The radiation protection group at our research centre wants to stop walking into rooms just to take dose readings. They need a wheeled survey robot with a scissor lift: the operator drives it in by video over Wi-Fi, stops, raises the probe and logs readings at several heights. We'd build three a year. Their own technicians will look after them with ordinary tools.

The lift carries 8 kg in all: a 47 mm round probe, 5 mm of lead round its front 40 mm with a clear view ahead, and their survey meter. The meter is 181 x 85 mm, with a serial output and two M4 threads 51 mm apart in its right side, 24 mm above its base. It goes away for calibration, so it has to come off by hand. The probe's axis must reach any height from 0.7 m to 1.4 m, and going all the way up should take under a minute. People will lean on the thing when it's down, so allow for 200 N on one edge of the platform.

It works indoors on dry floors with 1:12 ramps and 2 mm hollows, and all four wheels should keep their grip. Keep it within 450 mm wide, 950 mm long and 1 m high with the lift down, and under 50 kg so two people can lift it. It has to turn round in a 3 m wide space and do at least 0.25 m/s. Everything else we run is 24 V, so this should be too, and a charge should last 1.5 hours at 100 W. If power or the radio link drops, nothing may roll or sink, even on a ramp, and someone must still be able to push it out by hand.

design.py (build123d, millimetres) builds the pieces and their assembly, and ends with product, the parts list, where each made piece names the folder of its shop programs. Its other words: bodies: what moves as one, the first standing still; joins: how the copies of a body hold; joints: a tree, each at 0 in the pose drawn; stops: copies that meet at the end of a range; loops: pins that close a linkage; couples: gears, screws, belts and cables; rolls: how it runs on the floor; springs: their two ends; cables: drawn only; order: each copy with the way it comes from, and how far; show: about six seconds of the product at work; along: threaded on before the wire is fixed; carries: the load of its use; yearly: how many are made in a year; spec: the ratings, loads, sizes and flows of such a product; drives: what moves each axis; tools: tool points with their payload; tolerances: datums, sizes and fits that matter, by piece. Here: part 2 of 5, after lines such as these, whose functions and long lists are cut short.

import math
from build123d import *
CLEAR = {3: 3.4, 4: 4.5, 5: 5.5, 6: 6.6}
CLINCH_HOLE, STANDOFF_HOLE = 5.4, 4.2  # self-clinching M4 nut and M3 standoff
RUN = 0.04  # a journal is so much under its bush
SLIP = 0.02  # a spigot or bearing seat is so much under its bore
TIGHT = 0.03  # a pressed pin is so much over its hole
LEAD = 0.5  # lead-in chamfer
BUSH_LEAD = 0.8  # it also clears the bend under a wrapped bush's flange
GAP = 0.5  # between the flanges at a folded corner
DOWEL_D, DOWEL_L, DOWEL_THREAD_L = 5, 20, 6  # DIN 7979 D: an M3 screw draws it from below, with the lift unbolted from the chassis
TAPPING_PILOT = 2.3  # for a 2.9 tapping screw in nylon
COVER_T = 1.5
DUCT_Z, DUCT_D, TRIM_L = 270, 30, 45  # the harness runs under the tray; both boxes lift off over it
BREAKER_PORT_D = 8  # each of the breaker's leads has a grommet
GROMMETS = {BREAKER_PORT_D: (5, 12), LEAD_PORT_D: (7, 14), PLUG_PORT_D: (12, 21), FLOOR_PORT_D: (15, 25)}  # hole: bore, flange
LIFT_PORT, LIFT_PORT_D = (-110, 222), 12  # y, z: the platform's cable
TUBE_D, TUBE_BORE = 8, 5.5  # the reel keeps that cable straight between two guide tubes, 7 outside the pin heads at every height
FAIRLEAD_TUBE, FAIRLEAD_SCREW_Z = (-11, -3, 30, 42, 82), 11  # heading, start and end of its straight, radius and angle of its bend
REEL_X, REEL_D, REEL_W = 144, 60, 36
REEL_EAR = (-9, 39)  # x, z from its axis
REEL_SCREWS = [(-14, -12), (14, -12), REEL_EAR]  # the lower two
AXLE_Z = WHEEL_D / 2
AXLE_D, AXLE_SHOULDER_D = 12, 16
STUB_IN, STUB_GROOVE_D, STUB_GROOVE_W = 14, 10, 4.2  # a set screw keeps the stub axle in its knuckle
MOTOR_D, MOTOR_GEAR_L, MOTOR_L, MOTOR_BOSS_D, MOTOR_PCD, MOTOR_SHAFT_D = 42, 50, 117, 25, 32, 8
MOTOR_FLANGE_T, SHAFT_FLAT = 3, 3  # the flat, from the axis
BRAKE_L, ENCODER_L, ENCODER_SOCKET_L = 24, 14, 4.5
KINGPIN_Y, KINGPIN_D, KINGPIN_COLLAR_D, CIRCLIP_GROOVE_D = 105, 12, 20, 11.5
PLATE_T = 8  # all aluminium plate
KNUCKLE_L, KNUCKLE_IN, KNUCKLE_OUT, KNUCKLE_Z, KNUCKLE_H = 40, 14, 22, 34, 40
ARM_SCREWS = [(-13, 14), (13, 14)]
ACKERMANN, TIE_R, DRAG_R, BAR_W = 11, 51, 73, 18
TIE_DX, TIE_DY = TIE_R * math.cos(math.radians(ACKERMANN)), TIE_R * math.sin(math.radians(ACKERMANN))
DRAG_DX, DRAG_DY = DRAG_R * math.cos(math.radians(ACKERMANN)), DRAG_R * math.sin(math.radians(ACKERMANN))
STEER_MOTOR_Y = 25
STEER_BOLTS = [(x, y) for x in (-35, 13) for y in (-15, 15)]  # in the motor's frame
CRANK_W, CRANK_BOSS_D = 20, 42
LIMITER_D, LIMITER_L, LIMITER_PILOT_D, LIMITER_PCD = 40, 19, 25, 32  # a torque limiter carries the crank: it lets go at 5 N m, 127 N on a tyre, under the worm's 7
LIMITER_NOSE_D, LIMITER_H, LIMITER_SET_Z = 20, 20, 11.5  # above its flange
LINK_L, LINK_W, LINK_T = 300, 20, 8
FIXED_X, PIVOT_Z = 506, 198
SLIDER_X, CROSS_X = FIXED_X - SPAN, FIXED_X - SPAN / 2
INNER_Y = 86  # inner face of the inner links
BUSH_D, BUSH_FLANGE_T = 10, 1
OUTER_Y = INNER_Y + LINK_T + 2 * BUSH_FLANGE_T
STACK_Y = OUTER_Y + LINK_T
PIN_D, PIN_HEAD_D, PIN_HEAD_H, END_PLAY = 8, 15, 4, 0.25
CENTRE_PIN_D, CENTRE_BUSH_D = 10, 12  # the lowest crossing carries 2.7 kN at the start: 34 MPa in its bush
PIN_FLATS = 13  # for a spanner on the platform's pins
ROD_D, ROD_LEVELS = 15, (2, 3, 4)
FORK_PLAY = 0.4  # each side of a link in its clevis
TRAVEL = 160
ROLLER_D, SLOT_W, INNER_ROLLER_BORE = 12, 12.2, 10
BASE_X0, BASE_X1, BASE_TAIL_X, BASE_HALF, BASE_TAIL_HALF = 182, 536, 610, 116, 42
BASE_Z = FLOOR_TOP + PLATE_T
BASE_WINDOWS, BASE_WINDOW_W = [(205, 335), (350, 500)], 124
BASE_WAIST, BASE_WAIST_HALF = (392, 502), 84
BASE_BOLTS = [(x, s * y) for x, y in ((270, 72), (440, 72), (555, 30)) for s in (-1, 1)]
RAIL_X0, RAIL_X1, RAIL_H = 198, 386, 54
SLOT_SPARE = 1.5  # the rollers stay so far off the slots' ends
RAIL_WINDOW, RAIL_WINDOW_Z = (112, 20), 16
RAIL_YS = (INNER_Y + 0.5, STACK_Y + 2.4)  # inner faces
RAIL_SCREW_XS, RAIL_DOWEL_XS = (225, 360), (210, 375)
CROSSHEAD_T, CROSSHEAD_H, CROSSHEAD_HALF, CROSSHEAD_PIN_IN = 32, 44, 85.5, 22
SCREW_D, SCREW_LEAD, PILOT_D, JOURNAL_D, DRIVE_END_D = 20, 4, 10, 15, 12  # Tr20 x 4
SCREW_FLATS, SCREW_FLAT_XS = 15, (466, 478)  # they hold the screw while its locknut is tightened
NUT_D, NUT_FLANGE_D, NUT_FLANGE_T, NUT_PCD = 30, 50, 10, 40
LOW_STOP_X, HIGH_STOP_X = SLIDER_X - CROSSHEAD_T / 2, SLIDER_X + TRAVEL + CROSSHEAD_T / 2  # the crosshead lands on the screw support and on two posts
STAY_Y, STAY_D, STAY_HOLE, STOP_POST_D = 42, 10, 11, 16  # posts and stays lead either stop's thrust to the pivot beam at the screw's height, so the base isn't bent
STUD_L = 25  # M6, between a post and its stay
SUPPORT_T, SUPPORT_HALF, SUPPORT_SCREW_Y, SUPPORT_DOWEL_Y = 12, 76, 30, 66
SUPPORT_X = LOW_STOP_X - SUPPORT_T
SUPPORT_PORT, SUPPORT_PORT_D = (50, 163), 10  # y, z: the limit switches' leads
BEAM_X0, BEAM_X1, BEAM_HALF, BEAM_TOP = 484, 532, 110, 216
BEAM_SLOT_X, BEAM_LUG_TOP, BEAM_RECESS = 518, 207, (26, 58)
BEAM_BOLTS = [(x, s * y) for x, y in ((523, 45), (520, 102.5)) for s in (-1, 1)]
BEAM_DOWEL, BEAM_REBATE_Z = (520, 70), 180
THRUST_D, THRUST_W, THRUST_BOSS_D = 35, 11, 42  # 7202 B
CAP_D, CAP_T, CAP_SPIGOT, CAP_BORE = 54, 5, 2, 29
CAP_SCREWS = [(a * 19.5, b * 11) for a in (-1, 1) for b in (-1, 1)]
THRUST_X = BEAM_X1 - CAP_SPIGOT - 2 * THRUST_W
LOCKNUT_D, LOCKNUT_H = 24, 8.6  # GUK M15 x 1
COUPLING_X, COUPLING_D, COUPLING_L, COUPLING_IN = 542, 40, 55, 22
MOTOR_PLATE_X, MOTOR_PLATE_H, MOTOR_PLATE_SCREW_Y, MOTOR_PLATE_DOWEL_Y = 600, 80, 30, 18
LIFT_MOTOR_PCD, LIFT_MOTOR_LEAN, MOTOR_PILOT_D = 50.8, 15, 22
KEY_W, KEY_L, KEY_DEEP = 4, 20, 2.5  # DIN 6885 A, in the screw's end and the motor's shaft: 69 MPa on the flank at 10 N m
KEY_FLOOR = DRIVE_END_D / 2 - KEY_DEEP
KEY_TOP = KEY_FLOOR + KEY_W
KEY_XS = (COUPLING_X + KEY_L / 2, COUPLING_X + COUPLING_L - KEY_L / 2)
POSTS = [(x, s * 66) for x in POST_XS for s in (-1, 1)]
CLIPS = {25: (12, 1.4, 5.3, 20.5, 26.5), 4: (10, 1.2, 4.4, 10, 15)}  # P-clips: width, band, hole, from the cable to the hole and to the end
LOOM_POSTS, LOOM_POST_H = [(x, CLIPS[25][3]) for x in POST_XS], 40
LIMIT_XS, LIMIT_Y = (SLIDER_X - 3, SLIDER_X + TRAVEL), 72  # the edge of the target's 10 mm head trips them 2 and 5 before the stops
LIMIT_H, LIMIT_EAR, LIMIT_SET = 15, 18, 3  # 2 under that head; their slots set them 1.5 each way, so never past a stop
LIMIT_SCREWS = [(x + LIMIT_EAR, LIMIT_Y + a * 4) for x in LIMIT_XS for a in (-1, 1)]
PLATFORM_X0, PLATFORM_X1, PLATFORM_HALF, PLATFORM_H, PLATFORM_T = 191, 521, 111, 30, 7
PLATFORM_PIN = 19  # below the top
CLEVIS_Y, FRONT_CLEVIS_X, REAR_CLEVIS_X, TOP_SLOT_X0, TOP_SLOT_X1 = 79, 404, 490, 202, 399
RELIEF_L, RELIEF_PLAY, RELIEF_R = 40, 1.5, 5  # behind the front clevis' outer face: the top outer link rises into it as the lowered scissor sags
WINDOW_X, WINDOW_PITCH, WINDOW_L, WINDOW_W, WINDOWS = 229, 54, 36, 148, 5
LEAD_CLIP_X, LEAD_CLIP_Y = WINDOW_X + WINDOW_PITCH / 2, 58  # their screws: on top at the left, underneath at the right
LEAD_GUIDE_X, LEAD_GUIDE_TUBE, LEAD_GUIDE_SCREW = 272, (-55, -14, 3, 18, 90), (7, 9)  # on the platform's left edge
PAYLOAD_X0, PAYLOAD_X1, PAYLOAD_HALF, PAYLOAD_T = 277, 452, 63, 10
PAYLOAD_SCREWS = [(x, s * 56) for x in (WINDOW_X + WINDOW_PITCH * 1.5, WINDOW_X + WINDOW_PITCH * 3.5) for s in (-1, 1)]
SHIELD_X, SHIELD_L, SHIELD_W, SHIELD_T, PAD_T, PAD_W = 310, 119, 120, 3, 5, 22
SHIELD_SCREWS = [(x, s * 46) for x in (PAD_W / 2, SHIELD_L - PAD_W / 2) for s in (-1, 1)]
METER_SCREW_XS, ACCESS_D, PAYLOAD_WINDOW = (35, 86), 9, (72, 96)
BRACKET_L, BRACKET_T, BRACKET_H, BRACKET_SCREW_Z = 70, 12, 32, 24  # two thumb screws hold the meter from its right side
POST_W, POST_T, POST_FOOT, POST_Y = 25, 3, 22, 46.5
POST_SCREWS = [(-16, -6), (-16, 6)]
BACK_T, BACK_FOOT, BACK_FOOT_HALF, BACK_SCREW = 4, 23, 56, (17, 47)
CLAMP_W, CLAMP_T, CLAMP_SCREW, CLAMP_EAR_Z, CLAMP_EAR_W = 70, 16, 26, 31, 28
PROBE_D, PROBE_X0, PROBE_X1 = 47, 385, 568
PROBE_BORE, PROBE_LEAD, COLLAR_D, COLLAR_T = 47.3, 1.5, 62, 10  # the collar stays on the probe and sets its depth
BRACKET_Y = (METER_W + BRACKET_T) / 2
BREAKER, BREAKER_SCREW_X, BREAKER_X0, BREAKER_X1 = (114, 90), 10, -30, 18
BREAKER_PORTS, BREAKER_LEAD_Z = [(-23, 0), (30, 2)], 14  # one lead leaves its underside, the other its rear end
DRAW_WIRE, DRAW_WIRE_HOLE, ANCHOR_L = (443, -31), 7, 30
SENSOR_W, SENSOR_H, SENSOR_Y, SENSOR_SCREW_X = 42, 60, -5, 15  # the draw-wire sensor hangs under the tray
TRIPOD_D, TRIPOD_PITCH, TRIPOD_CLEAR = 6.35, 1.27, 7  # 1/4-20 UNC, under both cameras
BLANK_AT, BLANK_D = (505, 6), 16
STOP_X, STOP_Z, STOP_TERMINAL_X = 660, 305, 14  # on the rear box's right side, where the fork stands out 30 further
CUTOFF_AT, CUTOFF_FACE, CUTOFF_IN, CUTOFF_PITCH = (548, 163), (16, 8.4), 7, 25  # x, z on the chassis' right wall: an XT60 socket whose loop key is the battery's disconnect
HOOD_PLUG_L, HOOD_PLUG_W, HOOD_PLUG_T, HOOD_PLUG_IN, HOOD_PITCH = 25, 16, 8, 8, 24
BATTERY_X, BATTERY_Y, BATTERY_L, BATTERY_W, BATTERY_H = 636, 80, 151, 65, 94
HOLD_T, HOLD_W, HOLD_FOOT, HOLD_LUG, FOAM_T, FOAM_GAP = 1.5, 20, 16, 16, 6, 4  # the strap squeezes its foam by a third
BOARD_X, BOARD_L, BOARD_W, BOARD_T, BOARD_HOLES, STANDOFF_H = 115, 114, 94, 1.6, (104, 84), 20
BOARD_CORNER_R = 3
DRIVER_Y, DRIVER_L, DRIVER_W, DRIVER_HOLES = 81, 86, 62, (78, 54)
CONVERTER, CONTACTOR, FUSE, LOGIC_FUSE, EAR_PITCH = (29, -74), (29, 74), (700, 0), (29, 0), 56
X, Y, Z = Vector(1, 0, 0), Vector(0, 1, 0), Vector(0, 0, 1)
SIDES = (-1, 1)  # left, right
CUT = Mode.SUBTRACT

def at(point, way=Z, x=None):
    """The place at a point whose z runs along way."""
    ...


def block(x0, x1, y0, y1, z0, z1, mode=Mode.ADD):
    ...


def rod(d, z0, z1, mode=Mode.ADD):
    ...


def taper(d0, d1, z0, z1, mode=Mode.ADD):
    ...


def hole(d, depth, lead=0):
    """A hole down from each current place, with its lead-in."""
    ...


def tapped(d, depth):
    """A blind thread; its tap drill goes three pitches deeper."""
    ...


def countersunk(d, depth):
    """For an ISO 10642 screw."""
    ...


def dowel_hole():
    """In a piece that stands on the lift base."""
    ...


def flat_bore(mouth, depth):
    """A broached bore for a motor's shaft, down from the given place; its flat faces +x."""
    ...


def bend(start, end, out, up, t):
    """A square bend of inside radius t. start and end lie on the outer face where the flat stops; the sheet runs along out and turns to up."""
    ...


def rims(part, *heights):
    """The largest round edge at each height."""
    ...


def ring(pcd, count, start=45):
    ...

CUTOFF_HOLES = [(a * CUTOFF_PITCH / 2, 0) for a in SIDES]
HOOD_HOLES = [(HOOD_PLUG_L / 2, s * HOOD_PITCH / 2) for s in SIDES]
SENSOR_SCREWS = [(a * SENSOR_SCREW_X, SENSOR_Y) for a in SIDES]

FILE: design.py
def make_knuckle():
    """Origin on the kingpin's axis, at the underside; +y is outward."""
    with BuildPart() as knuckle:
        block(-KNUCKLE_L / 2, KNUCKLE_L / 2, -KNUCKLE_IN, KNUCKLE_OUT, 0, KNUCKLE_H)
        fillet(knuckle.edges().filter_by(Axis.Z), 4)
        with Locations((0, 0, KNUCKLE_H), at((0, 0, 0), -Z)):
            hole(KINGPIN_D + 2, KNUCKLE_H / 2, BUSH_LEAD)
        with Locations(at((0, KNUCKLE_OUT, AXLE_Z - KNUCKLE_Z), Y)):
            hole(AXLE_D, KNUCKLE_OUT, LEAD)
        with Locations(at((KNUCKLE_L / 2, KNUCKLE_OUT - STUB_IN / 2, AXLE_Z - KNUCKLE_Z), X)):
            hole(4, KNUCKLE_L / 2)
        with Locations(*[(x, y, KNUCKLE_H) for x, y in ARM_SCREWS]):
            tapped(5, 11)
    return knuckle.part


def make_steering_arm():
    """Origin on the kingpin's axis; the left one lies turned over."""
    with BuildPart() as arm:
        with BuildSketch() as outline:
            with Locations((0, (KNUCKLE_OUT - KNUCKLE_IN - 2) / 2)):
                RectangleRounded(KNUCKLE_L, KNUCKLE_OUT + KNUCKLE_IN + 2, 4)
            with Locations(Rot(0, 0, -ACKERMANN) * Pos(-DRAG_R / 2, 0)):
                SlotCenterToCenter(DRAG_R, BAR_W)
            fillet([v for v in outline.vertices() if abs(v.X + KNUCKLE_L / 2) < 1e-6 and -KNUCKLE_IN + 4 < v.Y < KNUCKLE_OUT - 6], 4)
            Circle(KINGPIN_COLLAR_D / 2 + 1, mode=CUT)
            with Locations(*ARM_SCREWS):
                Circle(CLEAR[5] / 2, mode=CUT)
            with Locations((-TIE_DX, TIE_DY), (-DRAG_DX, DRAG_DY)):
                Circle(6 / 2, mode=CUT)
        extrude(amount=PLATE_T)
    return arm.part


def make_bar(centres, wide, thick, stock=0):
    """Each eye takes its bush from either face. stock: what is left in it for grinding."""
    with BuildPart() as bar:
        with BuildSketch():
            SlotCenterToCenter(centres, wide)
        extrude(amount=thick)
        with Locations((0, 0, thick), at((0, 0, 0), -Z, X)), GridLocations(centres, 0, 2, 1):
            hole(BUSH_D - 2 * stock, thick, BUSH_LEAD + stock)
    return bar.part


def make_tie_bar():
    return make_bar(2 * (KINGPIN_Y + TIE_DY), BAR_W, PLATE_T)


def make_drag_link():
    return make_bar(KINGPIN_Y + STEER_MOTOR_Y, BAR_W, PLATE_T)


LIMITER_BOLTS = ring(LIMITER_PCD, 4)


def make_steering_crank():
    with BuildPart() as crank:
        with BuildSketch() as outline:
            Circle(CRANK_BOSS_D / 2)
            with Locations((DRAG_R / 2, 0)):
                SlotCenterToCenter(DRAG_R, CRANK_W)
            fillet([v for v in outline.vertices() if 0 < v.X < CRANK_BOSS_D / 2], 8)
            with Locations((DRAG_R, 0)):
                Circle(6 / 2, mode=CUT)
            with Locations(Rot(0, 0, -ACKERMANN)), Locations(*LIMITER_BOLTS):
                Circle(CLEAR[3] / 2, mode=CUT)
        extrude(amount=PLATE_T)
        with Locations(at((0, 0, 0), -Z)):
            hole(LIMITER_PILOT_D, PLATE_T, 0.3)
    return crank.part


# ---------------------------------------------------------------- scissor
def make_link(stock=0):
    with BuildPart() as link:
        add(make_bar(LINK_L, LINK_W, LINK_T, stock))
        with Locations((0, 0, LINK_T)):  # the side of the bush's flange and of the pin's head
            hole(CENTRE_BUSH_D - 2 * stock, LINK_T, BUSH_LEAD + stock)
    return link.part


def make_headed_pin(journal, grip, stock=0):
    """stock: what is left on the journal for grinding."""
    with BuildPart() as pin:
        rod(PIN_HEAD_D, 0, PIN_HEAD_H)
        chamfer(rims(pin, PIN_HEAD_H), LEAD)
        rod(journal - RUN + 2 * stock, -grip, 0)
        chamfer(rims(pin, -grip), LEAD + stock)
        with Locations(at((0, 0, -grip), -Z)):
            tapped(5, 8.5)
    return pin.part


def make_fixed_pin(seat, journal, stock):
    """Pressed into the outer link up to its head, so that it can neither cock in the inner link's bush nor turn with its screw."""
    shoulder, d, lead = END_PLAY - LINK_T - BUSH_FLANGE_T, seat + TIGHT + 2 * stock, 0.3 + stock
    with BuildPart() as pin:
        add(make_headed_pin(journal, STACK_Y - INNER_Y + END_PLAY, stock))
        rod(d, shoulder + lead, 0)
        taper(d - 2 * lead, d, shoulder, shoulder + lead)
        with Locations(at((0, 0, INNER_Y - END_PLAY - STACK_Y), -Z)):
            tapped(5, 8.5)
    return pin.part


def make_pivot_pin(stock=0):
    return make_fixed_pin(CENTRE_BUSH_D, CENTRE_PIN_D, stock)


def make_knee_pin(stock=0):
    return make_fixed_pin(BUSH_D, PIN_D, stock)


def make_platform_pin(flats=True):
    with BuildPart() as pin:
        add(make_headed_pin(PIN_D, PLATFORM_HALF - CLEVIS_Y + 2 * END_PLAY))
        for s in SIDES * flats:
            block(-PIN_HEAD_D, PIN_HEAD_D, s * PIN_FLATS / 2, s * PIN_HEAD_D, 0, PIN_HEAD_H, CUT)
    return pin.part


def make_cross_rod(stock=0):
    """Hardened and ground like the knee pins: inner and outer link pull opposite ways on each journal, and bend it."""
    body, end = INNER_Y - END_PLAY, STACK_Y + END_PLAY
    with BuildPart() as cross:
        rod(ROD_D, -body, body)
        chamfer(rims(cross, -body, body), LEAD)
        rod(PIN_D - RUN + 2 * stock, -end, end)
        chamfer(rims(cross, -end, end), LEAD + stock)
        with Locations((0, 0, end), at((0, 0, -end), -Z)):
            tapped(5, 8.5)
    return cross.part


def make_platform():
    """Origin in the top face, on the centre line over the fixed pivots."""
    x0, x1, low = PLATFORM_X0 - FIXED_X, PLATFORM_X1 - FIXED_X, -PLATFORM_H
    with BuildPart() as platform:
        block(x0, x1, -PLATFORM_HALF, PLATFORM_HALF, -PLATFORM_T, 0)
        for s in SIDES:  # the front clevis takes the inner link, the rear one the outer link
            for start, end, y0, y1 in ((x0, FRONT_CLEVIS_X - FIXED_X, INNER_Y, OUTER_Y - BUSH_FLANGE_T), (REAR_CLEVIS_X - FIXED_X, x1, OUTER_Y - BUSH_FLANGE_T, STACK_Y)):
                block(start, end, s * CLEVIS_Y, s * (y0 - FORK_PLAY), low, -PLATFORM_T)
                block(start, end, s * (y1 + FORK_PLAY), s * PLATFORM_HALF, low, -PLATFORM_T)
        with BuildSketch(Plane.XZ):
            with Locations(((TOP_SLOT_X0 + TOP_SLOT_X1) / 2 - FIXED_X, -PLATFORM_PIN)):
                SlotOverall(TOP_SLOT_X1 - TOP_SLOT_X0, SLOT_W)
            with Locations((0, -PLATFORM_PIN)):
                Circle(PIN_D / 2)
        extrude(amount=PLATFORM_HALF, both=True, mode=CUT)
        with BuildSketch(Plane.XY.offset(low)):
            with Locations(*[(FRONT_CLEVIS_X - FIXED_X, s * (INNER_Y + STACK_Y + RELIEF_PLAY) / 2) for s in SIDES]):
                RectangleRounded(2 * RELIEF_L, STACK_Y + RELIEF_PLAY - INNER_Y, RELIEF_R)
        extrude(amount=PLATFORM_H - PLATFORM_PIN, mode=CUT)
        with BuildSketch():
            with Locations(*[(WINDOW_X + k * WINDOW_PITCH - FIXED_X, 0) for k in range(WINDOWS)]):
                RectangleRounded(WINDOW_L, WINDOW_W, 9)
            with Locations(*[(x - FIXED_X, y) for x, y in PAYLOAD_SCREWS]):
                Circle(CLEAR[5] / 2)
            with Locations(*[(LEAD_CLIP_X - FIXED_X, s * LEAD_CLIP_Y) for s in SIDES]):
                Circle(4 / 2)
        extrude(amount=-PLATFORM_T, mode=CUT)
        with Locations((LEAD_GUIDE_X + LEAD_GUIDE_SCREW[0] - FIXED_X, LEAD_GUIDE_SCREW[1] - PLATFORM_HALF, 0)):
            tapped(4, 8)
    return platform.part


def tube_line(heading, start, end, r, angle):
    """A guide tube's centre line: level, then bent upward, or downward if the angle is negative."""
    with BuildLine(Plane.XZ.rotated((0, 0, heading))) as line:
        Line((start, 0), (end, 0))
        JernArc((end, 0), (1, 0), r, angle)
    return line.wire()


def guide_tube(path):
    for d, mode in ((TUBE_D, Mode.ADD), (TUBE_BORE, CUT)):
        with BuildSketch(at(path @ 0, path % 0)) as section:
            Circle(d / 2)
        sweep(section.sketch, path=path, mode=mode)
    with Locations(at(path @ 0, -(path % 0)), at(path @ 1, path % 1)):
        taper(TUBE_BORE - 0.6, TUBE_D - 1.6, -2, 0, CUT)


FAIRLEAD_LINE = tube_line(*FAIRLEAD_TUBE)
LEAD_GUIDE_LINE = Pos(0, 0, TUBE_D / 2 + GAP) * tube_line(*LEAD_GUIDE_TUBE[:-1], -LEAD_GUIDE_TUBE[-1])


def make_fairlead():
    """Origin on the front box's rear wall."""
    with BuildPart() as fairlead:
        with BuildSketch(Plane.YZ):
            SlotCenterToCenter(2 * FAIRLEAD_SCREW_Z, LIFT_PORT_D + 4, rotation=90)
        extrude(amount=9)
        with Locations(*[at((0, 0, a * FAIRLEAD_SCREW_Z), -X) for a in SIDES]):
            hole(TAPPING_PILOT, 9)
        guide_tube(FAIRLEAD_LINE)
    return fairlead.part


def make_lead_guide():
    """Origin on the platform's edge, which its lip bears against."""
    with BuildPart() as guide:
        block(-6, 12, -2, 14, 0, 3)
        block(-6, 12, -2, 0, -3, 0)
        with Locations((*LEAD_GUIDE_SCREW, 3)):
            hole(CLEAR[4], 3)
        guide_tube(LEAD_GUIDE_LINE)
    return guide.part


# ---------------------------------------------------------------- lift base and drive
RAIL_SCREWS = [(x, s * (y + PLATE_T / 2)) for s in SIDES for y in RAIL_YS for x in RAIL_SCREW_XS]
SUPPORT_SCREWS = [(SUPPORT_X + SUPPORT_T / 2, s * SUPPORT_SCREW_Y) for s in SIDES]
MOTOR_PLATE_SCREWS = [(MOTOR_PLATE_X + PLATE_T / 2, s * MOTOR_PLATE_SCREW_Y) for s in SIDES]
DOWELS = [(x, s * (y + PLATE_T / 2)) for s in SIDES for y in RAIL_YS for x in RAIL_DOWEL_XS]  # two in each rail, then in the support, the motor plate and the beam
DOWELS += [(x, s * y) for x, y in ((SUPPORT_X + SUPPORT_T / 2, SUPPORT_DOWEL_Y), (MOTOR_PLATE_X + PLATE_T / 2, MOTOR_PLATE_DOWEL_Y), BEAM_DOWEL) for s in SIDES]


def make_lift_base():
    with BuildPart() as base:
        with BuildSketch() as outline:
            with Locations(((BASE_X0 + BASE_X1) / 2, 0)):
                Rectangle(BASE_X1 - BASE_X0, 2 * BASE_HALF)
            with Locations(((BASE_X1 + BASE_TAIL_X) / 2, 0)):
                Rectangle(BASE_TAIL_X - BASE_X1, 2 * BASE_TAIL_HALF)
            with Locations(*[(sum(BASE_WAIST) / 2, s * BASE_HALF) for s in SIDES]):
                Rectangle(BASE_WAIST[1] - BASE_WAIST[0], 2 * (BASE_HALF - BASE_WAIST_HALF), mode=CUT)
            fillet(outline.vertices(), 4)
            for x0, x1 in BASE_WINDOWS:
                with Locations(((x0 + x1) / 2, 0)):
                    RectangleRounded(x1 - x0, BASE_WINDOW_W, 10, mode=CUT)
            with Locations(*BASE_BOLTS):
                Circle(6 / 2, mode=CUT)
            with Locations(*LIMIT_SCREWS):
                Circle(3 / 2, mode=CUT)
            with Locations(*DOWELS):
                Circle(DOWEL_D / 2, mode=CUT)
        extrude(amount=PLATE_T)
        with Locations(*[at((x, y, 0), -Z) for x, y in RAIL_SCREWS + SUPPORT_SCREWS + MOTOR_PLATE_SCREWS]):
            countersunk(4, PLATE_T)
        with Locations(*[at((x, y, 0), -Z) for x, y in BEAM_BOLTS]):
            countersunk(6, PLATE_T)
    return base.part


def make_slide_rail():
    """Origin under the roller, with the lift down."""
    with BuildPart() as rail:
        with BuildSketch(Plane.XZ) as outline:
            with Locations(((RAIL_X0 + RAIL_X1) / 2 - SLIDER_X, RAIL_H / 2)):
                Rectangle(RAIL_X1 - RAIL_X0, RAIL_H)
            fillet(outline.vertices().group_by(Axis.Y)[-1], 2)
            with Locations((TRAVEL / 2, PIVOT_Z - BASE_Z)):
                SlotCenterToCenter(TRAVEL + 2 * SLOT_SPARE, SLOT_W, mode=CUT)
            with Locations((sum(RAIL_SCREW_XS) / 2 - SLIDER_X, RAIL_WINDOW_Z)):
                SlotOverall(*RAIL_WINDOW, mode=CUT)
        extrude(amount=PLATE_T / 2, both=True)
        with Locations(*[at((x - SLIDER_X, 0, 0), -Z) for x in RAIL_SCREW_XS]):
            tapped(4, 10)
        with Locations(*[at((x - SLIDER_X, 0, 0), -Z) for x in RAIL_DOWEL_XS]):
            dowel_hole()
    return rail.part


def make_crosshead():
    with BuildPart() as head:
        Box(CROSSHEAD_T, 2 * CROSSHEAD_HALF, CROSSHEAD_H)
        chamfer(head.edges().filter_by(Axis.X).group_by(Axis.Z)[-1], 8)
        with Locations(at((CROSSHEAD_T / 2, 0, 0), X, Y)):
            hole(NUT_D, CROSSHEAD_T, LEAD)
            with Locations(*ring(NUT_PCD, 4)):
                tapped(5, 13)
            with Locations(*[(s * STAY_Y, 0) for s in SIDES]):
                hole(STAY_HOLE, CROSSHEAD_T, LEAD)
        with Locations(*[at((0, s * CROSSHEAD_HALF, 0), Y * s) for s in SIDES]):
            hole(ROLLER_D, CROSSHEAD_PIN_IN + 3, LEAD)
        with Locations(at((0, LIMIT_Y, -CROSSHEAD_H / 2), -Z)):
            tapped(6, 10)  # for the limit switches' steel target
    return head.part


def make_crosshead_pin(stock=0):
    """z = 0 at the crosshead's end. stock: what is left for grinding."""
    shoulder, tip = OUTER_Y - BUSH_FLANGE_T - END_PLAY - CROSSHEAD_HALF, RAIL_YS[1] + PLATE_T - 2 - CROSSHEAD_HALF
    with BuildPart() as pin:
        rod(ROLLER_D + TIGHT + 2 * stock, -CROSSHEAD_PIN_IN, 0)
        rod(INNER_ROLLER_BORE - RUN + 2 * stock, 0, shoulder)
        rod(PIN_D - RUN + 2 * stock, shoulder, tip)
        chamfer(rims(pin, -CROSSHEAD_PIN_IN, tip), LEAD + stock)
    return pin.part


def make_stop_post():
    """z = 0 on the floor of the pivot beam's recess. The crosshead lands on its end at the top of the lift."""
    tail, top = THRUST_X + 0.5 - BEAM_X1, THRUST_X - HIGH_STOP_X
    with BuildPart() as post:
        rod(STAY_D - SLIP, tail, 0)
        rod(STOP_POST_D, 0, top)
        chamfer(rims(post, tail, top), LEAD)
        with Locations((0, 0, top), at((0, 0, tail), -Z)):
            tapped(6, 16)
    return post.part


def make_stay():
    """Runs clear through the crosshead, from a stop post to the screw support."""
    length = HIGH_STOP_X - LOW_STOP_X
    with BuildPart() as stay:
        rod(STAY_D, 0, length)
        chamfer(rims(stay, 0, length), LEAD)
        with Locations((0, 0, length), at((0, 0, 0), -Z)):
            tapped(6, 16)
    return stay.part

def make_pivot_beam():
    """Origin under the fixed pivots, on the centre line."""
    x0, x1, high, axis = BEAM_X0 - FIXED_X, BEAM_X1 - FIXED_X, BEAM_TOP - BASE_Z, PIVOT_Z - BASE_Z
    slot_in, slot_out = INNER_Y - FORK_PLAY, OUTER_Y - BUSH_FLANGE_T + FORK_PLAY
    with BuildPart() as beam:
        with BuildSketch(Plane.YZ.offset(x0)) as outline:
            Rectangle(2 * BEAM_HALF, high, align=(Align.CENTER, Align.MIN))
            with Locations((0, axis)):
                Circle(THRUST_BOSS_D / 2)
            fillet([v for v in outline.vertices() if abs(v.X) < THRUST_BOSS_D / 2 and abs(v.Y - high) < 1e-6], 10)
        extrude(amount=x1 - x0)
        block(x0, THRUST_X - FIXED_X, -BEAM_HALF, BEAM_HALF, 0, BEAM_REBATE_Z - BASE_Z, CUT)
        for s in SIDES:
            block(x0, BEAM_SLOT_X - FIXED_X, s * slot_in, s * slot_out, 0, high, CUT)
            block(x0, BEAM_SLOT_X - FIXED_X, s * slot_out, s * BEAM_HALF, BEAM_LUG_TOP - BASE_Z, high, CUT)
            block(x0, THRUST_X - FIXED_X, s * BEAM_RECESS[0], s * BEAM_RECESS[1], 0, high, CUT)
            with Locations(at((THRUST_X - FIXED_X, s * STAY_Y, axis), -X)):
                hole(STAY_D, BEAM_X1 - THRUST_X, LEAD)
            with Locations(at((0, s * BEAM_HALF, axis), Y * s)):
                hole(PIN_D, BEAM_HALF - slot_out)
            with Locations(at((0, s * slot_in, axis), Y * s)):
                tapped(6, 13)
        with Locations(at((x1, 0, axis), X, Y)):
            hole(THRUST_D, BEAM_X1 - THRUST_X, LEAD)
            hole(CAP_BORE, x1 - x0)
            with Locations(*CAP_SCREWS):
                tapped(4, 10)
        with Locations(*[at((x - FIXED_X, y, 0), -Z) for x, y in BEAM_BOLTS]):
            tapped(6, 14)
        with Locations(*[at((BEAM_DOWEL[0] - FIXED_X, s * BEAM_DOWEL[1], 0), -Z) for s in SIDES]):
            dowel_hole()
        with Locations(*[(x - FIXED_X, y, high) for x, y in POSTS[2:]]):
            tapped(4, 10)
        with Locations((LOOM_POSTS[1][0] - FIXED_X, LOOM_POSTS[1][1], high)):
            tapped(5, 10)
    return beam.part


def make_screw_support():
    high = BEAM_TOP - BASE_Z
    with BuildPart() as support:
        with BuildSketch(Plane.YZ):
            Rectangle(2 * SUPPORT_HALF, high, align=(Align.CENTER, Align.MIN))
            with Locations(*[(s * STAY_Y, PIVOT_Z - BASE_Z) for s in SIDES]):
                Circle(CLEAR[6] / 2, mode=CUT)
        extrude(amount=SUPPORT_T)
        with Locations(at((0, 0, PIVOT_Z - BASE_Z), -X)):
            hole(PILOT_D + 2, SUPPORT_T, BUSH_LEAD)
        with Locations(at((0, SUPPORT_PORT[0], SUPPORT_PORT[1] - BASE_Z), -X)):
            hole(SUPPORT_PORT_D, SUPPORT_T, LEAD)
        with Locations(*[at((x - SUPPORT_X, y, 0), -Z) for x, y in SUPPORT_SCREWS], *[(x - SUPPORT_X, y, high) for x, y in POSTS[:2]]):
            tapped(4, 10)
        with Locations((LOOM_POSTS[0][0] - SUPPORT_X, LOOM_POSTS[0][1], high)):
            tapped(5, 10)
        with Locations(*[at((SUPPORT_T / 2, s * SUPPORT_DOWEL_Y, 0), -Z) for s in SIDES]):
            dowel_hole()
    return support.part


def make_bearing_cap():
    with BuildPart() as cap:
        rod(CAP_D, 0, CAP_T)
        rod(THRUST_D - 0.05, -CAP_SPIGOT, 0)
        chamfer(rims(cap, -CAP_SPIGOT, CAP_T), LEAD)
        rod(CAP_BORE, -CAP_SPIGOT, CAP_T, CUT)
        with Locations(*[(x, y, CAP_T) for x, y in CAP_SCREWS]):
            hole(CLEAR[4], CAP_T)
    return cap.part


LIFT_MOTOR_BOLTS = ring(LIFT_MOTOR_PCD, 3, 90 - LIFT_MOTOR_LEAN)


def make_motor_plate():
    """Origin on the screw's axis; y is up."""
    low = BASE_Z - PIVOT_Z
    with BuildPart() as plate:
        with BuildSketch() as outline:
            with Locations((0, low + MOTOR_PLATE_H / 2)):
                Rectangle(2 * BASE_TAIL_HALF, MOTOR_PLATE_H)
            fillet(outline.vertices().group_by(Axis.Y)[-1], 12)
            with Locations(*LIFT_MOTOR_BOLTS):
                Circle(CLEAR[6] / 2, mode=CUT)
        extrude(amount=PLATE_T)
        with Locations((0, 0, PLATE_T)):
            hole(MOTOR_PILOT_D, PLATE_T, LEAD)
        with Locations(*[at((y, low, PLATE_T / 2), -Y) for _, y in MOTOR_PLATE_SCREWS]):
            tapped(4, 10)
        with Locations(*[at((s * MOTOR_PLATE_DOWEL_Y, low, PLATE_T / 2), -Y) for s in SIDES]):
            dowel_hole()
    return plate.part


# ---------------------------------------------------------------- shield; x = 0 at the casing's mouth
POST_BOLTS = [(x, s * POST_Y + y) for s in SIDES for x, y in POST_SCREWS]
BACK_BOLTS = [(SHIELD_L + BACK_SCREW[0], s * BACK_SCREW[1]) for s in SIDES]
CLAMP_BOLTS = [(s * CLAMP_SCREW, -CLAMP_SCREW) for s in SIDES] + [(-CLAMP_SCREW, CLAMP_SCREW - 8)]  # y, z from the probe's axis


def make_payload_plate():
    with BuildPart() as plate:
        with BuildSketch():
            with Locations(((PAYLOAD_X0 + PAYLOAD_X1) / 2 - SHIELD_X, 0)):
                RectangleRounded(PAYLOAD_X1 - PAYLOAD_X0, 2 * PAYLOAD_HALF, 2)
            with Locations(*[(x - SHIELD_X, y) for x, y in PAYLOAD_SCREWS]):
                Circle(5 / 2, mode=CUT)
            with Locations(*SHIELD_SCREWS, *POST_BOLTS, *BACK_BOLTS, (DRAW_WIRE[0] - SHIELD_X, DRAW_WIRE[1])):
                Circle(4 / 2, mode=CUT)
            with Locations((SHIELD_L / 2, 0)):
                RectangleRounded(*PAYLOAD_WINDOW, 8, mode=CUT)
        extrude(amount=PAYLOAD_T)
    return plate.part


def make_shield_pad():
    with BuildPart() as pad:
        with BuildSketch():
            RectangleRounded(PAD_W, SHIELD_W - 6, 2)
            with Locations(*[(0, y) for _, y in SHIELD_SCREWS[:2]]):
                Circle(5 / 2, mode=CUT)
        extrude(amount=PAD_T)
    return pad.part


def make_shield_casing():
    inside = SHIELD_W / 2 - SHIELD_T
    with BuildPart() as casing:
        with BuildSketch(Plane.YZ):
            RectangleRounded(SHIELD_W, SHIELD_W, SHIELD_T + 1)
            RectangleRounded(2 * inside, 2 * inside, 1, mode=CUT)
        extrude(amount=SHIELD_L)
        with Locations(*[(x, y, -inside) for x, y in SHIELD_SCREWS], *[at((x, BRACKET_Y, inside), -Z) for x in METER_SCREW_XS]):
            countersunk(4, SHIELD_T)
        with Locations(*[(x, y, SHIELD_W / 2) for x, y in SHIELD_SCREWS], *[(x, BRACKET_Y, -inside) for x in METER_SCREW_XS]):
            hole(ACCESS_D, SHIELD_T)  # for the driver
    return casing.part


def make_meter_bracket():
    middle = sum(METER_SCREW_XS) / 2
    with BuildPart() as bracket:
        block(middle - BRACKET_L / 2, middle + BRACKET_L / 2, -BRACKET_T / 2, BRACKET_T / 2, 0, BRACKET_H)
        fillet(bracket.edges().filter_by(Axis.Y).group_by(Axis.Z)[-1], 6)
        with Locations(*[at((x, BRACKET_T / 2, BRACKET_SCREW_Z), Y) for x in METER_SCREW_XS]):
            hole(CLEAR[4], BRACKET_T)
        with Locations(*[at((x, 0, 0), -Z) for x in METER_SCREW_XS]):
            tapped(4, 9)
    return bracket.part


def make_shield_post():
    t = POST_T
    with BuildPart() as post:
        block(-t, 0, -POST_W / 2, POST_W / 2, 2 * t, PAD_T + SHIELD_W)
        bend((0, -POST_W / 2, 2 * t), (0, POST_W / 2, 2 * t), -Z, -X, t)
        block(-POST_FOOT, -2 * t, -POST_W / 2, POST_W / 2, 0, t)
        with Locations(*[(x, y, t) for x, y in POST_SCREWS]):
            hole(CLEAR[4], t)
    return post.part


def make_shield_back():
    t, axis = BACK_T, PAD_T + SHIELD_W / 2
    with BuildPart() as back:
        block(0, t, -SHIELD_W / 2, SHIELD_W / 2, 2 * t, PAD_T + SHIELD_W)
        fillet(back.edges().filter_by(Axis.X).group_by(Axis.Z)[-1], SHIELD_T + 1)
        bend((0, -BACK_FOOT_HALF, 2 * t), (0, BACK_FOOT_HALF, 2 * t), -Z, X, t)
        block(2 * t, BACK_FOOT, -BACK_FOOT_HALF, BACK_FOOT_HALF, 0, t)
        with Locations(*[(x - SHIELD_L, y, t) for x, y in BACK_BOLTS]):
            hole(CLEAR[4], t)
        with Locations(at((t, 0, axis), X, Y)):
            hole(PROBE_D + 1, t)
            with Locations(*CLAMP_BOLTS):
                hole(4, t)
    return back.part


def make_probe_clamp():
    """z along the probe; y is up."""
    with BuildPart() as clamp:
        with BuildSketch() as outline:
            with Locations((0, (CLAMP_SCREW - CLAMP_W / 2) / 2)):
                Rectangle(CLAMP_W, CLAMP_W / 2 + CLAMP_SCREW)
            with Locations((0, CLAMP_EAR_Z)):
                Rectangle(CLAMP_EAR_W, 14)
            fillet([v for v in outline.vertices() if abs(v.X) > CLAMP_EAR_W], 4)
            with Locations((0, CLAMP_W / 2)):
                Rectangle(2, CLAMP_W, mode=CUT)
        extrude(amount=CLAMP_T)
        with Locations((0, 0, CLAMP_T)):
            hole(PROBE_BORE, CLAMP_T, PROBE_LEAD)
            with Locations(*CLAMP_BOLTS):
                countersunk(4, CLAMP_T)
        with Locations(at((CLAMP_EAR_W / 2, CLAMP_EAR_Z + 1, CLAMP_T / 2), X)):
            hole(CLEAR[4], CLAMP_EAR_W)
    return clamp.part


def make_probe_collar():
    with BuildPart() as collar:
        rod(COLLAR_D, 0, COLLAR_T)
        rod(PROBE_BORE, 0, COLLAR_T, CUT)
        with Locations(at((0, COLLAR_D / 2, COLLAR_T / 2), Y)):
            hole(4, COLLAR_D / 2)
    return collar.part


def make_controller_board():
    with BuildPart() as board:
        with BuildSketch():
            RectangleRounded(BOARD_L, BOARD_W, BOARD_CORNER_R)
            with GridLocations(*BOARD_HOLES, 2, 2):
                Circle(3.2 / 2, mode=CUT)
        extrude(amount=BOARD_T)
    return board.part


# ---------------------------------------------------------------- bought: fasteners, bearings, bushes
def make_screw(kind, d, length):
    """kind: cap (ISO 4762), button (ISO 7380), sunk (ISO 10642) or set (ISO 4026)."""
    key = {3: 2.5, 4: 3, 5: 4, 6: 5}[d] if kind == "cap" else d / 2 if kind == "set" else {3: 2, 4: 2.5, 5: 3, 6: 4}[d]
    top = {"cap": d, "button": 0.55 * d}.get(kind, 0)
    with BuildPart() as screw:
        rod(d, -length, 0)
        if kind == "cap":
            rod({3: 5.5, 4: 7, 5: 8.5, 6: 10}[d], 0, top)
            chamfer(rims(screw, top), 0.08 * d)
        elif kind == "button":
            rod({3: 5.7, 4: 7.6, 5: 9.5, 6: 10.5}[d], 0, top)
            fillet(rims(screw, top), 0.4 * d)
        elif kind == "sunk":
            taper(d, 2.24 * d, -0.62 * d, 0)
        with BuildSketch(Plane.XY.offset(top)):
            RegularPolygon(key / 2, 6, major_radius=False)
        extrude(amount=-0.4 * d, mode=CUT)
    return screw.part


def make_tapping_screw(length):
    """Pan head, 2.9."""
    with BuildPart() as screw:
        taper(0.6, 2.9, -length, 2.3 - length)
        rod(2.9, 2.3 - length, 0)
        rod(5.5, 0, 2.4)
        fillet(rims(screw, 2.4), 1)
        for x, y in ((1.4, 0.3), (0.3, 1.4)):
            block(-x, x, -y, y, 1.2, 2.4, CUT)
    return screw.part


def make_thumb_screw(length):
    """M4, knurled, with a collar."""
    with BuildPart() as screw:
        rod(16, 6, 9.5)
        chamfer(screw.edges(), 0.4)
        with Locations((0, 0, 7.75)), PolarLocations(16 / 2, 46):
            Box(0.6, 0.6, 3.5, rotation=(0, 0, 45), mode=CUT)
        rod(8, 0, 6)
        rod(4, -length, 0)
    return screw.part


def make_pin(d, length):
    with BuildPart() as pin:
        rod(d, 0, length)
        chamfer(rims(pin, 0, length), LEAD)
    return pin.part


def make_stud():
    with BuildPart() as stud:
        rod(6, -STUD_L, 0)
    return stud.part


def make_pull_dowel():
    with BuildPart() as dowel:
        add(make_pin(DOWEL_D, DOWEL_L))
        with Locations(at((0, 0, 0), -Z)):
            tapped(3, DOWEL_THREAD_L)
        block(DOWEL_D / 2 - 0.1, DOWEL_D, -DOWEL_D, DOWEL_D, 0, DOWEL_L, CUT)  # lets the air out of a blind hole
    return dowel.part


def make_tripod_screw():
    with BuildPart() as screw:
        rod(TRIPOD_D, -8, 0)
        rod(11, 0, 3.4)
        fillet(rims(screw, 3.4), 2.4)
        with BuildSketch(Plane.XY.offset(3.4)):
            RegularPolygon(2, 6, major_radius=False)
        extrude(amount=-2.4, mode=CUT)
    return screw.part


def make_shoulder_screw(length):
    """ISO 7379, 8 mm with M6; z = 0 at the shoulder's foot."""
    with BuildPart() as screw:
        rod(6, -11, 0)
        rod(PIN_D - RUN, 0, length)
        rod(13, length, length + 5.5)
        chamfer(rims(screw, length + 5.5), LEAD)
        with BuildSketch(Plane.XY.offset(length + 5.5)):
            RegularPolygon(2, 6, major_radius=False)
        extrude(amount=-3, mode=CUT)
    return screw.part


def make_nut(d, flats, high):
    with BuildPart() as nut:
        with BuildSketch():
            RegularPolygon(flats / 2, 6, major_radius=False)
            Circle(d / 2, mode=CUT)
        extrude(amount=high)
    return nut.part


def make_lock_nut(d, flats, high, collar):
    """ISO 10511, with its nylon ring on top."""
    with BuildPart() as nut:
        add(make_nut(d, flats, high))
        taper(0.94 * flats, 0.8 * flats, high, high + collar)
        rod(d, high, high + collar, CUT)
    return nut.part


def make_bearing_locknut():
    """Slotted for a hook spanner, with a nylon ring on top."""
    with BuildPart() as nut:
        rod(LOCKNUT_D, 0, 6)
        with PolarLocations(LOCKNUT_D / 2, 4):
            block(-2, 2, -2, 2, 0, 6, CUT)
        rod(LOCKNUT_D - 4, 6, LOCKNUT_H)
        rod(JOURNAL_D, 0, LOCKNUT_H, CUT)
    return nut.part


def make_clinch_nut():
    with BuildPart() as nut:
        rod(7.9, 0, 2)
        rod(CLINCH_HOLE, -0.9, 0)
        rod(4, -0.9, 2, CUT)
    return nut.part


def make_key():
    with BuildPart() as key:
        with BuildSketch():
            SlotOverall(KEY_L, KEY_W)
        extrude(amount=KEY_W)
        chamfer(key.faces().sort_by(Axis.Z)[0].edges() + key.faces().sort_by(Axis.Z)[-1].edges(), 0.2)
    return key.part


def make_sleeve(bore, d, length):
    """A washer, plain bush, roller or bearing ring."""
    with BuildPart() as sleeve:
        rod(d, 0, length)
        rod(bore, 0, length, CUT)
    return sleeve.part


def make_flanged_bush(bore, d, length, flange, t):
    with BuildPart() as bush:
        rod(d, t - length, 0)
        rod(flange, 0, t)
        rod(bore, -length, t, CUT)
    return bush.part


def make_circlip():
    with BuildPart() as clip:
        with BuildSketch():
            with Locations((0, -0.3)):
                Circle(7.3)
            with Locations((0, 7.2)):
                RectangleRounded(8, 3.6, 1.2)
            Circle(CIRCLIP_GROOVE_D / 2, mode=CUT)
            with Locations((0, 7)):
                Rectangle(1.2, 6, mode=CUT)
                with GridLocations(4.6, 0, 2, 1):
                    Circle(0.85, mode=CUT)
        extrude(amount=1)
    return clip.part


def make_standoff(d, flats, length, stud):
    with BuildPart() as post:
        with BuildSketch():
            RegularPolygon(flats / 2, 6, major_radius=False)
        extrude(amount=length)
        rod(d, -stud, 0)
        rod(d, length - 10, length, CUT)
    return post.part


def make_grommet(d, t):
    """For a hole of d in a panel that lies from z = 0 down to -t."""
    bore, flange = GROMMETS[d]
    with BuildPart() as grommet:
        for z in (0, -t - 2):
            rod(flange, z, z + 2)
        fillet(grommet.edges().filter_by(GeomType.CIRCLE), 0.8)
        rod(d, -t, 0)
        rod(bore, -t - 2, 2, CUT)
    return grommet.part


def make_edge_trim():
    """Lines a duct slot in a wall that lies from z = 0 down to -COVER_T; y is up."""
    with BuildPart() as trim:
        for z, thick, wide in ((0, 1.5, DUCT_D + 8), (-COVER_T, COVER_T, DUCT_D), (-COVER_T - 1.5, 1.5, DUCT_D + 8)):
            with BuildSketch(Plane.XY.offset(z)), Locations((0, -TRIM_L / 2)):
                SlotCenterToCenter(TRIM_L, wide, rotation=90)
                SlotCenterToCenter(TRIM_L, DUCT_D - 4, rotation=90, mode=CUT)
            extrude(amount=thick)
        block(-DUCT_D, DUCT_D, -TRIM_L - DUCT_D, -TRIM_L, -5, 5, CUT)
    return trim.part


def make_p_clip(d):
    """The cable runs along y over the origin, and the screw lies at +x."""
    wide, t, eye, reach, end = CLIPS[d]
    loop, knee, upper = (d + t) / 2, 1 + t / 2, 1.5 * t + 0.2  # to the middle of the band
    fall = math.degrees(math.asin((loop + t / 2 - upper - knee) / (loop + knee)))
    knee_x = (loop + knee) * math.cos(math.radians(fall))
    with BuildPart() as clip:
        with BuildLine(Plane.XZ) as band:
            Line((end, t / 2), (0, t / 2))
            CenterArc((0, loop + t / 2), loop, -90, -270 - fall)
            CenterArc((knee_x, upper + knee), knee, 180 - fall, 90 + fall)
            Line((knee_x, upper), (end, upper))
        with BuildSketch(Plane((end, 0, t / 2), Y, -X)):
            Rectangle(wide, t)
        sweep(path=band.line)
        with Locations((reach, 0, 5)):
            hole(eye, 5)
        fillet(clip.edges().filter_by(Axis.Z).group_by(Axis.X)[-1], 0.4 * wide)
    return clip.part


def make_blanking_plug():
    with BuildPart() as plug:
        taper(BLANK_D + 8, BLANK_D - 2, 0, 6)
        rod(BLANK_D, -COVER_T, 0)
        rod(BLANK_D + 2, -COVER_T - 1.5, -COVER_T)
    return plug.part


# ---------------------------------------------------------------- bought: drives
def make_wheel_gearbox():
    with BuildPart() as box:
        rod(MOTOR_D, -MOTOR_GEAR_L, 0)
        chamfer(box.edges(), 0.4)
        rod(MOTOR_BOSS_D, 0, 2.5)
        with Locations(*ring(MOTOR_PCD, 4)):
            hole(4, 8)
        rod(MOTOR_SHAFT_D + 0.2, -8, 3, CUT)
    return box.part


def make_wheel_motor_flange():
    with BuildPart() as flange:
        rod(MOTOR_D, -MOTOR_GEAR_L - MOTOR_FLANGE_T, -MOTOR_GEAR_L)
    return flange.part


def make_wheel_motor():
    with BuildPart() as motor:
        rod(MOTOR_D - 0.2, -MOTOR_L, -MOTOR_GEAR_L - MOTOR_FLANGE_T)
        fillet(rims(motor, -MOTOR_L), 1.2)
    return motor.part


def make_wheel_brake():
    with BuildPart() as brake:
        rod(MOTOR_D, -MOTOR_L - BRAKE_L, -MOTOR_L)
        chamfer(brake.edges(), LEAD)
        with BuildSketch(Plane.XZ.shift_origin((MOTOR_D / 2, 0, -MOTOR_L))) as lever:  # the hand release latches open, so that the robot can be pushed
            Polygon((-1, -18), (8, -18), (10, 22), (7, 22), (4, -6), (-1, -6), align=None)
        extrude(lever.sketch, amount=5, both=True)
    return brake.part


def make_wheel_encoder():
    end = -MOTOR_L - BRAKE_L - ENCODER_L
    with BuildPart() as encoder:
        rod(MOTOR_D - 4, end, end + ENCODER_L)
        block(-7.5, 7.5, -2.5, 2.5, end - ENCODER_SOCKET_L, end)  # keyed eight-way socket: motor, brake and encoder
    return encoder.part


def make_flat_shaft(d, z0, z1, flat):
    """A motor's shaft; its flat faces +x."""
    with BuildPart() as shaft:
        rod(d, z0, z1)
        chamfer(rims(shaft, z1), 0.4)
        block(SHAFT_FLAT, d, -d, d, z1 - flat, z1, CUT)
    return shaft.part


def make_steering_gearbox():
    with BuildPart() as box:
        block(-40, 18, -20, 20, -33, 0)
        fillet(box.edges().filter_by(Axis.Z), 3)
        rod(13, 0, 1)
        rod(MOTOR_SHAFT_D + 0.1, -33, 1, CUT)
        with Locations(*STEER_BOLTS):
            hole(4, 6)
        rod(24, -41, -33)  # angle sensor on the shaft's rear end
    return box.part


def make_steering_motor():
    with BuildPart() as motor:
        with Locations(at((-40, 0, -16.5), -X)):
            rod(31.5, 0, 52)
            rod(12.6, 52, 54.4)
        with Locations(*[(-96, s * 10.4, -16.5) for s in SIDES]):
            Box(8, 0.5, 2.8)
    return motor.part


def make_torque_limiter():
    """z = 0 on its flange; the bore's flat faces +x. Its balls drop in again at one place only, so the angle sensor stays true."""
    with BuildPart() as limiter:
        rod(LIMITER_D, -7, 0)
        rod(LIMITER_D - 6, -11, -7)
        rod(LIMITER_D, -LIMITER_L + 4, -11)  # the disc spring's ring
        rod(LIMITER_D - 8, -LIMITER_L, -LIMITER_L + 4)  # its setting nut
        rod(LIMITER_PILOT_D - SLIP, 0, PLATE_T)
        rod(LIMITER_NOSE_D, PLATE_T, LIMITER_H)
        chamfer(rims(limiter, -LIMITER_L, PLATE_T, LIMITER_H), LEAD)
        flat_bore(Pos(0, 0, LIMITER_H), LIMITER_H - PLATE_T + 1)
        with Locations(at((LIMITER_NOSE_D / 2, 0, LIMITER_SET_Z), X)):
            hole(4, LIMITER_NOSE_D / 2)
        with Locations(*LIMITER_BOLTS):
            hole(3, 6)
    return limiter.part


def make_lift_gearbox():
    """z = 0 on its three feet; the shaft points to +z and the worm runs along +y."""
    with BuildPart() as box:
        rod(72, -40, -6)
        fillet(rims(box, -40, -6), 4)
        with Locations(at((-26, 0, -23), Y)):
            rod(28, -25, 40)
            taper(28, 56, 40, 52)
        rod(MOTOR_PILOT_D - 0.05, -6, 5)
        with Locations(*ring(LIFT_MOTOR_PCD, 3, 90)):
            rod(13, -8, 0)
            hole(6, 12)
        rod(DRIVE_END_D + 0.1, -20, 5, CUT)
    return box.part


def make_lift_motor():
    with BuildPart() as motor:
        with Locations(at((-26, 0, -23), Y)):
            rod(60, 52, 120)
            rod(40, 120, 132)  # encoder
        block(-34, -18, 56, 72, -61, -50)  # keyed socket
    return motor.part


def keyway(x):
    """In a shaft along z, which is the robot's x; it faces +x."""
    with BuildSketch(at((KEY_FLOOR, 0, x), X, Z)) as slot:
        SlotOverall(KEY_L, KEY_W)
    extrude(slot.sketch, amount=KEY_DEEP, mode=CUT)


def make_lift_shaft():
    end = COUPLING_X + COUPLING_L - COUPLING_IN + LEAD
    with BuildPart() as shaft:
        rod(DRIVE_END_D, end, MOTOR_PLATE_X + PLATE_T + 20)
        chamfer(rims(shaft, end), 0.4)
        keyway(KEY_XS[1])
    return shaft.part


def make_coupling():
    """Each hub has a keyway, and a set screw on the key."""
    with BuildPart() as coupling:
        rod(COUPLING_D, 0, COUPLING_L)
        chamfer(coupling.edges(), LEAD)
        for z, x in zip((0, COUPLING_L - COUPLING_IN), KEY_XS):
            rod(DRIVE_END_D, z, z + COUPLING_IN, CUT)
            block(0, KEY_TOP + 0.3, -KEY_W / 2, KEY_W / 2, z, z + COUPLING_IN, CUT)
            with Locations(at((COUPLING_D / 2, 0, x - COUPLING_X), X)):
                hole(5, (COUPLING_D - DRIVE_END_D) / 2)
    return coupling.part


def make_lead_screw():
    """z is the robot's x."""
    end = COUPLING_X + COUPLING_IN - LEAD
    with BuildPart() as screw:
        rod(PILOT_D - RUN, SUPPORT_X - 1, SUPPORT_X + SUPPORT_T + 0.5)
        rod(SCREW_D, SUPPORT_X + SUPPORT_T + 0.5, THRUST_X)
        rod(JOURNAL_D, THRUST_X, COUPLING_X - 1.5)
        rod(DRIVE_END_D, THRUST_X, end)
        chamfer(rims(screw, SUPPORT_X - 1, end), LEAD)
        for s in SIDES:
            block(-SCREW_D, SCREW_D, s * SCREW_FLATS / 2, s * SCREW_D, *SCREW_FLAT_XS, CUT)
        keyway(KEY_XS[0])
    return screw.part


def make_lead_nut():
    with BuildPart() as nut:
        rod(NUT_D - 0.05, -30, 0)
        rod(NUT_FLANGE_D, 0, NUT_FLANGE_T)
        rod(SCREW_D + 0.2, -30, NUT_FLANGE_T, CUT)
        with Locations(*[(x, y, NUT_FLANGE_T) for x, y in ring(NUT_PCD, 4)]):
            hole(CLEAR[5], NUT_FLANGE_T)
    return nut.part


def make_limit_switch():
    """Senses steel above its origin."""
    with BuildPart() as switch:
        block(-8, 8, -8, 8, 0, LIMIT_H)
        block(8, LIMIT_EAR + 8, -8, 8, 0, 4)
        with BuildSketch(), Locations(*[(LIMIT_EAR, a * 4) for a in SIDES]):
            SlotCenterToCenter(LIMIT_SET, CLEAR[3])
        extrude(amount=4, mode=CUT)
    return switch.part


# ---------------------------------------------------------------- bought: electrics
def make_battery():
    with BuildPart() as battery:
        block(-BATTERY_L / 2, BATTERY_L / 2, -BATTERY_W / 2, BATTERY_W / 2, 0, BATTERY_H)
        fillet(battery.edges().filter_by(Axis.Z), 3)
        with Locations(*[(60, s * 22, BATTERY_H + 3) for s in SIDES]):
            Box(8, 6.3, 6)  # 6.3 mm tabs
    return battery.part


def make_foam_pad():
    with BuildPart() as pad:
        block(-50, 50, -HOLD_W / 2, HOLD_W / 2, -FOAM_T, 0)
    return pad.part


def make_motor_driver():
    with BuildPart() as driver:
        with BuildSketch():
            RectangleRounded(DRIVER_L, DRIVER_W, 3)
            with GridLocations(*DRIVER_HOLES, 2, 2):
                Circle(3.2 / 2, mode=CUT)
        extrude(amount=BOARD_T)
        block(32, 42, -21, 21, BOARD_T, 13)  # screw terminals: supply and two motors
        block(-40, -34, -8, 8, BOARD_T, 10)  # keyed signal socket
        with Locations((18, 0, 0)), GridLocations(0, 14, 1, 2):
            rod(10, BOARD_T, 15)
        with Locations((-8, 0, BOARD_T + 1)), GridLocations(14, 12, 2, 4):
            Box(9, 6.5, 2)
    return driver.part


def make_eared_case(wide, long, high):
    """A potted converter, contactor or fuse box with two mounting ears."""
    with BuildPart() as case:
        block(-wide / 2, wide / 2, -long / 2, long / 2, 0, high)
        fillet(case.edges().filter_by(Axis.Z), 2)
        with BuildSketch():
            SlotCenterToCenter(EAR_PITCH, 12, rotation=90)
        extrude(amount=2)
        with Locations(*[(0, s * EAR_PITCH / 2, 2) for s in SIDES]):
            hole(CLEAR[4], 2)
    return case.part


def make_cable_reel():
    """Its back is z = 0; the cable pays out along +x, at the bottom."""
    with BuildPart() as reel:
        rod(REEL_D, -REEL_W, 0)
        block(0, 20, -REEL_D / 2, 8 - REEL_D / 2, -REEL_W, 0)
        with BuildSketch():
            SlotCenterPoint((0, 0), REEL_EAR, 10)
            split(bisect_by=Plane.XZ, keep=Keep.BOTTOM)
        extrude(amount=-10)
        with Locations(*REEL_SCREWS):
            hole(4, 10)
    return reel.part


def make_height_sensor():
    """Origin under the tray, on the wire, which leaves through its eyelet."""
    with BuildPart() as sensor:
        block(-SENSOR_W / 2, SENSOR_W / 2, SENSOR_Y - SENSOR_W / 2, SENSOR_Y + SENSOR_W / 2, -SENSOR_H, 0)
        fillet(sensor.edges().filter_by(Axis.Z), 3)
        with Locations(*SENSOR_SCREWS):
            hole(4, 9)
    return sensor.part


def make_wire_eyelet():
    with BuildPart() as eyelet:
        rod(DRAW_WIRE_HOLE - 1, 0, COVER_T + 2)
        fillet(rims(eyelet, COVER_T + 2), 1.2)
        rod(1.5, 0, COVER_T + 2, CUT)
    return eyelet.part


def make_wire_end():
    """Crimped on the draw wire; z = 0 at its stud's root."""
    with BuildPart() as end:
        rod(4, -7, 0)
        with BuildSketch():
            RegularPolygon(7 / 2, 6, major_radius=False)
        extrude(amount=4)
        rod(9, 4, 9)
        taper(5, 2.5, 9, 16)
    return end.part


def make_breaker():
    with BuildPart() as breaker:
        block(BREAKER_X0, BREAKER_X1, -9, 9, 0, 11)
        block(-16, BREAKER_X1, -9, 9, 11, 18)
        with Locations(*[at((a * BREAKER_SCREW_X, 0, 0), -Z) for a in SIDES]):
            hole(4, 10)
        with Locations(BREAKER_PORTS[0]):
            rod(GROMMETS[BREAKER_PORT_D][1] + 0.6, 0, 2.3, CUT)  # the terminal's mouth covers the grommet
        with Locations((BREAKER_PORTS[0][0], 0, 11), (BREAKER_X1 - 6, 0, 18), at((-18, -9, 6), -Y)):
            hole(4, 2)  # terminal screws
        with Locations(at((-25.5, -9, 4), -Y)):
            hole(2.5, 2)  # rivet
    return breaker.part


def make_breaker_toggle():
    with BuildPart() as toggle:
        with BuildSketch(Plane.XZ):
            Polygon((-16, 18), (-4, 18), (-6, 20), (-17, 22), (-19, 19), align=None)
        extrude(amount=5, both=True)
    return toggle.part


def make_stop_body():
    with BuildPart() as body:
        rod(29.5, 0, 11)
        rod(22, -13, 0)
        fillet(rims(body, 11), 1.2)
        rod(18.3, 5, 11, CUT)
    return body.part


def make_stop_contacts():
    with BuildPart() as contacts:
        block(-14.75, 14.75, -14.75, 14.75, -19, -13)
        block(-5, 5, -19, 19, -47, -19)
        with Locations(*[at((0, s * STOP_TERMINAL_X, -47), -Z) for s in SIDES]):
            hole(6.5, 1)  # terminal screws
    return contacts.part


def make_stop_head():
    with BuildPart() as head:
        rod(18, 10.2, 20)
        rod(40, 20, 39)
        fillet(rims(head, 39), 9.5)
        fillet(rims(head, 20), 1.5)
    return head.part


def make_stop_ring():
    with BuildPart() as nut:
        rod(29, -8, -2)
        with PolarLocations(29 / 2, 12):
            rod(2.9, -8, -2, CUT)
        rod(22, -8, -2, CUT)
    return nut.part


def make_jack():
    with BuildPart() as jack:
        rod(10, 0, 2)
        rod(8, -8, 0)
        rod(6.5, -13, -8)
        rod(5.6, -7, 2, CUT)
    return jack.part


def keyed(wide, high, z0, z1, mode=Mode.ADD):
    """A connector's section, with two corners cut so that it mates one way only."""
    with BuildSketch(Plane.XY.offset(z0)) as section:
        Rectangle(wide, high)
        chamfer(section.vertices().group_by(Axis.X)[-1], high / 4)
    extrude(section.sketch, amount=z1 - z0, mode=mode)


def make_cutoff_socket():
    """z = 0 on the wall's outside."""
    wide, high = CUTOFF_FACE
    with BuildPart() as socket:
        with BuildSketch():
            RectangleRounded(CUTOFF_PITCH + 9, 15, 4)
            with Locations(*CUTOFF_HOLES):
                Circle(3 / 2, mode=CUT)
        extrude(amount=4)
        with BuildSketch():
            RectangleRounded(wide, high, 1)
        extrude(amount=-CUTOFF_IN)
        keyed(wide - 2, high - 2, -4, 4, CUT)
    return socket.part


def make_cutoff_key():
    """A plug whose two poles are bridged, with an eye to pull it by."""
    wide, high = CUTOFF_FACE
    with BuildPart() as key:
        keyed(wide - 2 + SLIP, high - 2 + SLIP, -3.8, 4)  # its contacts press
        with BuildSketch(Plane.XZ) as grip:
            with Locations((0, 14)):
                Rectangle(wide, 20)
            fillet(grip.vertices().group_by(Axis.Y)[-1], 6)
            with Locations((0, 17)):
                Circle(3, mode=CUT)
        extrude(amount=high / 2, both=True)
    return key.part

def hood_nose(over, depth, mode=Mode.ADD):
    block(0, depth, 1.5 - HOOD_PLUG_W / 2 - over, HOOD_PLUG_W / 2 - 1.5 + over, 1.5, HOOD_PLUG_T / 2, mode)
    block(0, depth, 1.5 - HOOD_PLUG_W / 2 - over, HOOD_PLUG_W / 2 - 4, HOOD_PLUG_T / 2, HOOD_PLUG_T - 1.5, mode)  # the step is its key


def make_hood_socket():
    """Its back is z = 0, and its mouth is x = 0."""
    with BuildPart() as socket:
        block(0, HOOD_PLUG_L, -HOOD_PLUG_W / 2, HOOD_PLUG_W / 2, 0, HOOD_PLUG_T)
        with BuildSketch(), Locations((HOOD_PLUG_L / 2, 0)):
            SlotCenterToCenter(HOOD_PITCH, 8, rotation=90)
        extrude(amount=6)
        with Locations(*[(x, y, 6) for x, y in HOOD_HOLES]):
            hole(3, 6)
        hood_nose(0, HOOD_PLUG_IN + GAP, CUT)
    return socket.part


def make_hood_plug():
    with BuildPart() as plug:
        block(HOOD_PLUG_IN - HOOD_PLUG_L, 0, -HOOD_PLUG_W / 2, HOOD_PLUG_W / 2, GAP, HOOD_PLUG_T)
        hood_nose(SLIP, HOOD_PLUG_IN)  # its contacts press
    return plug.part
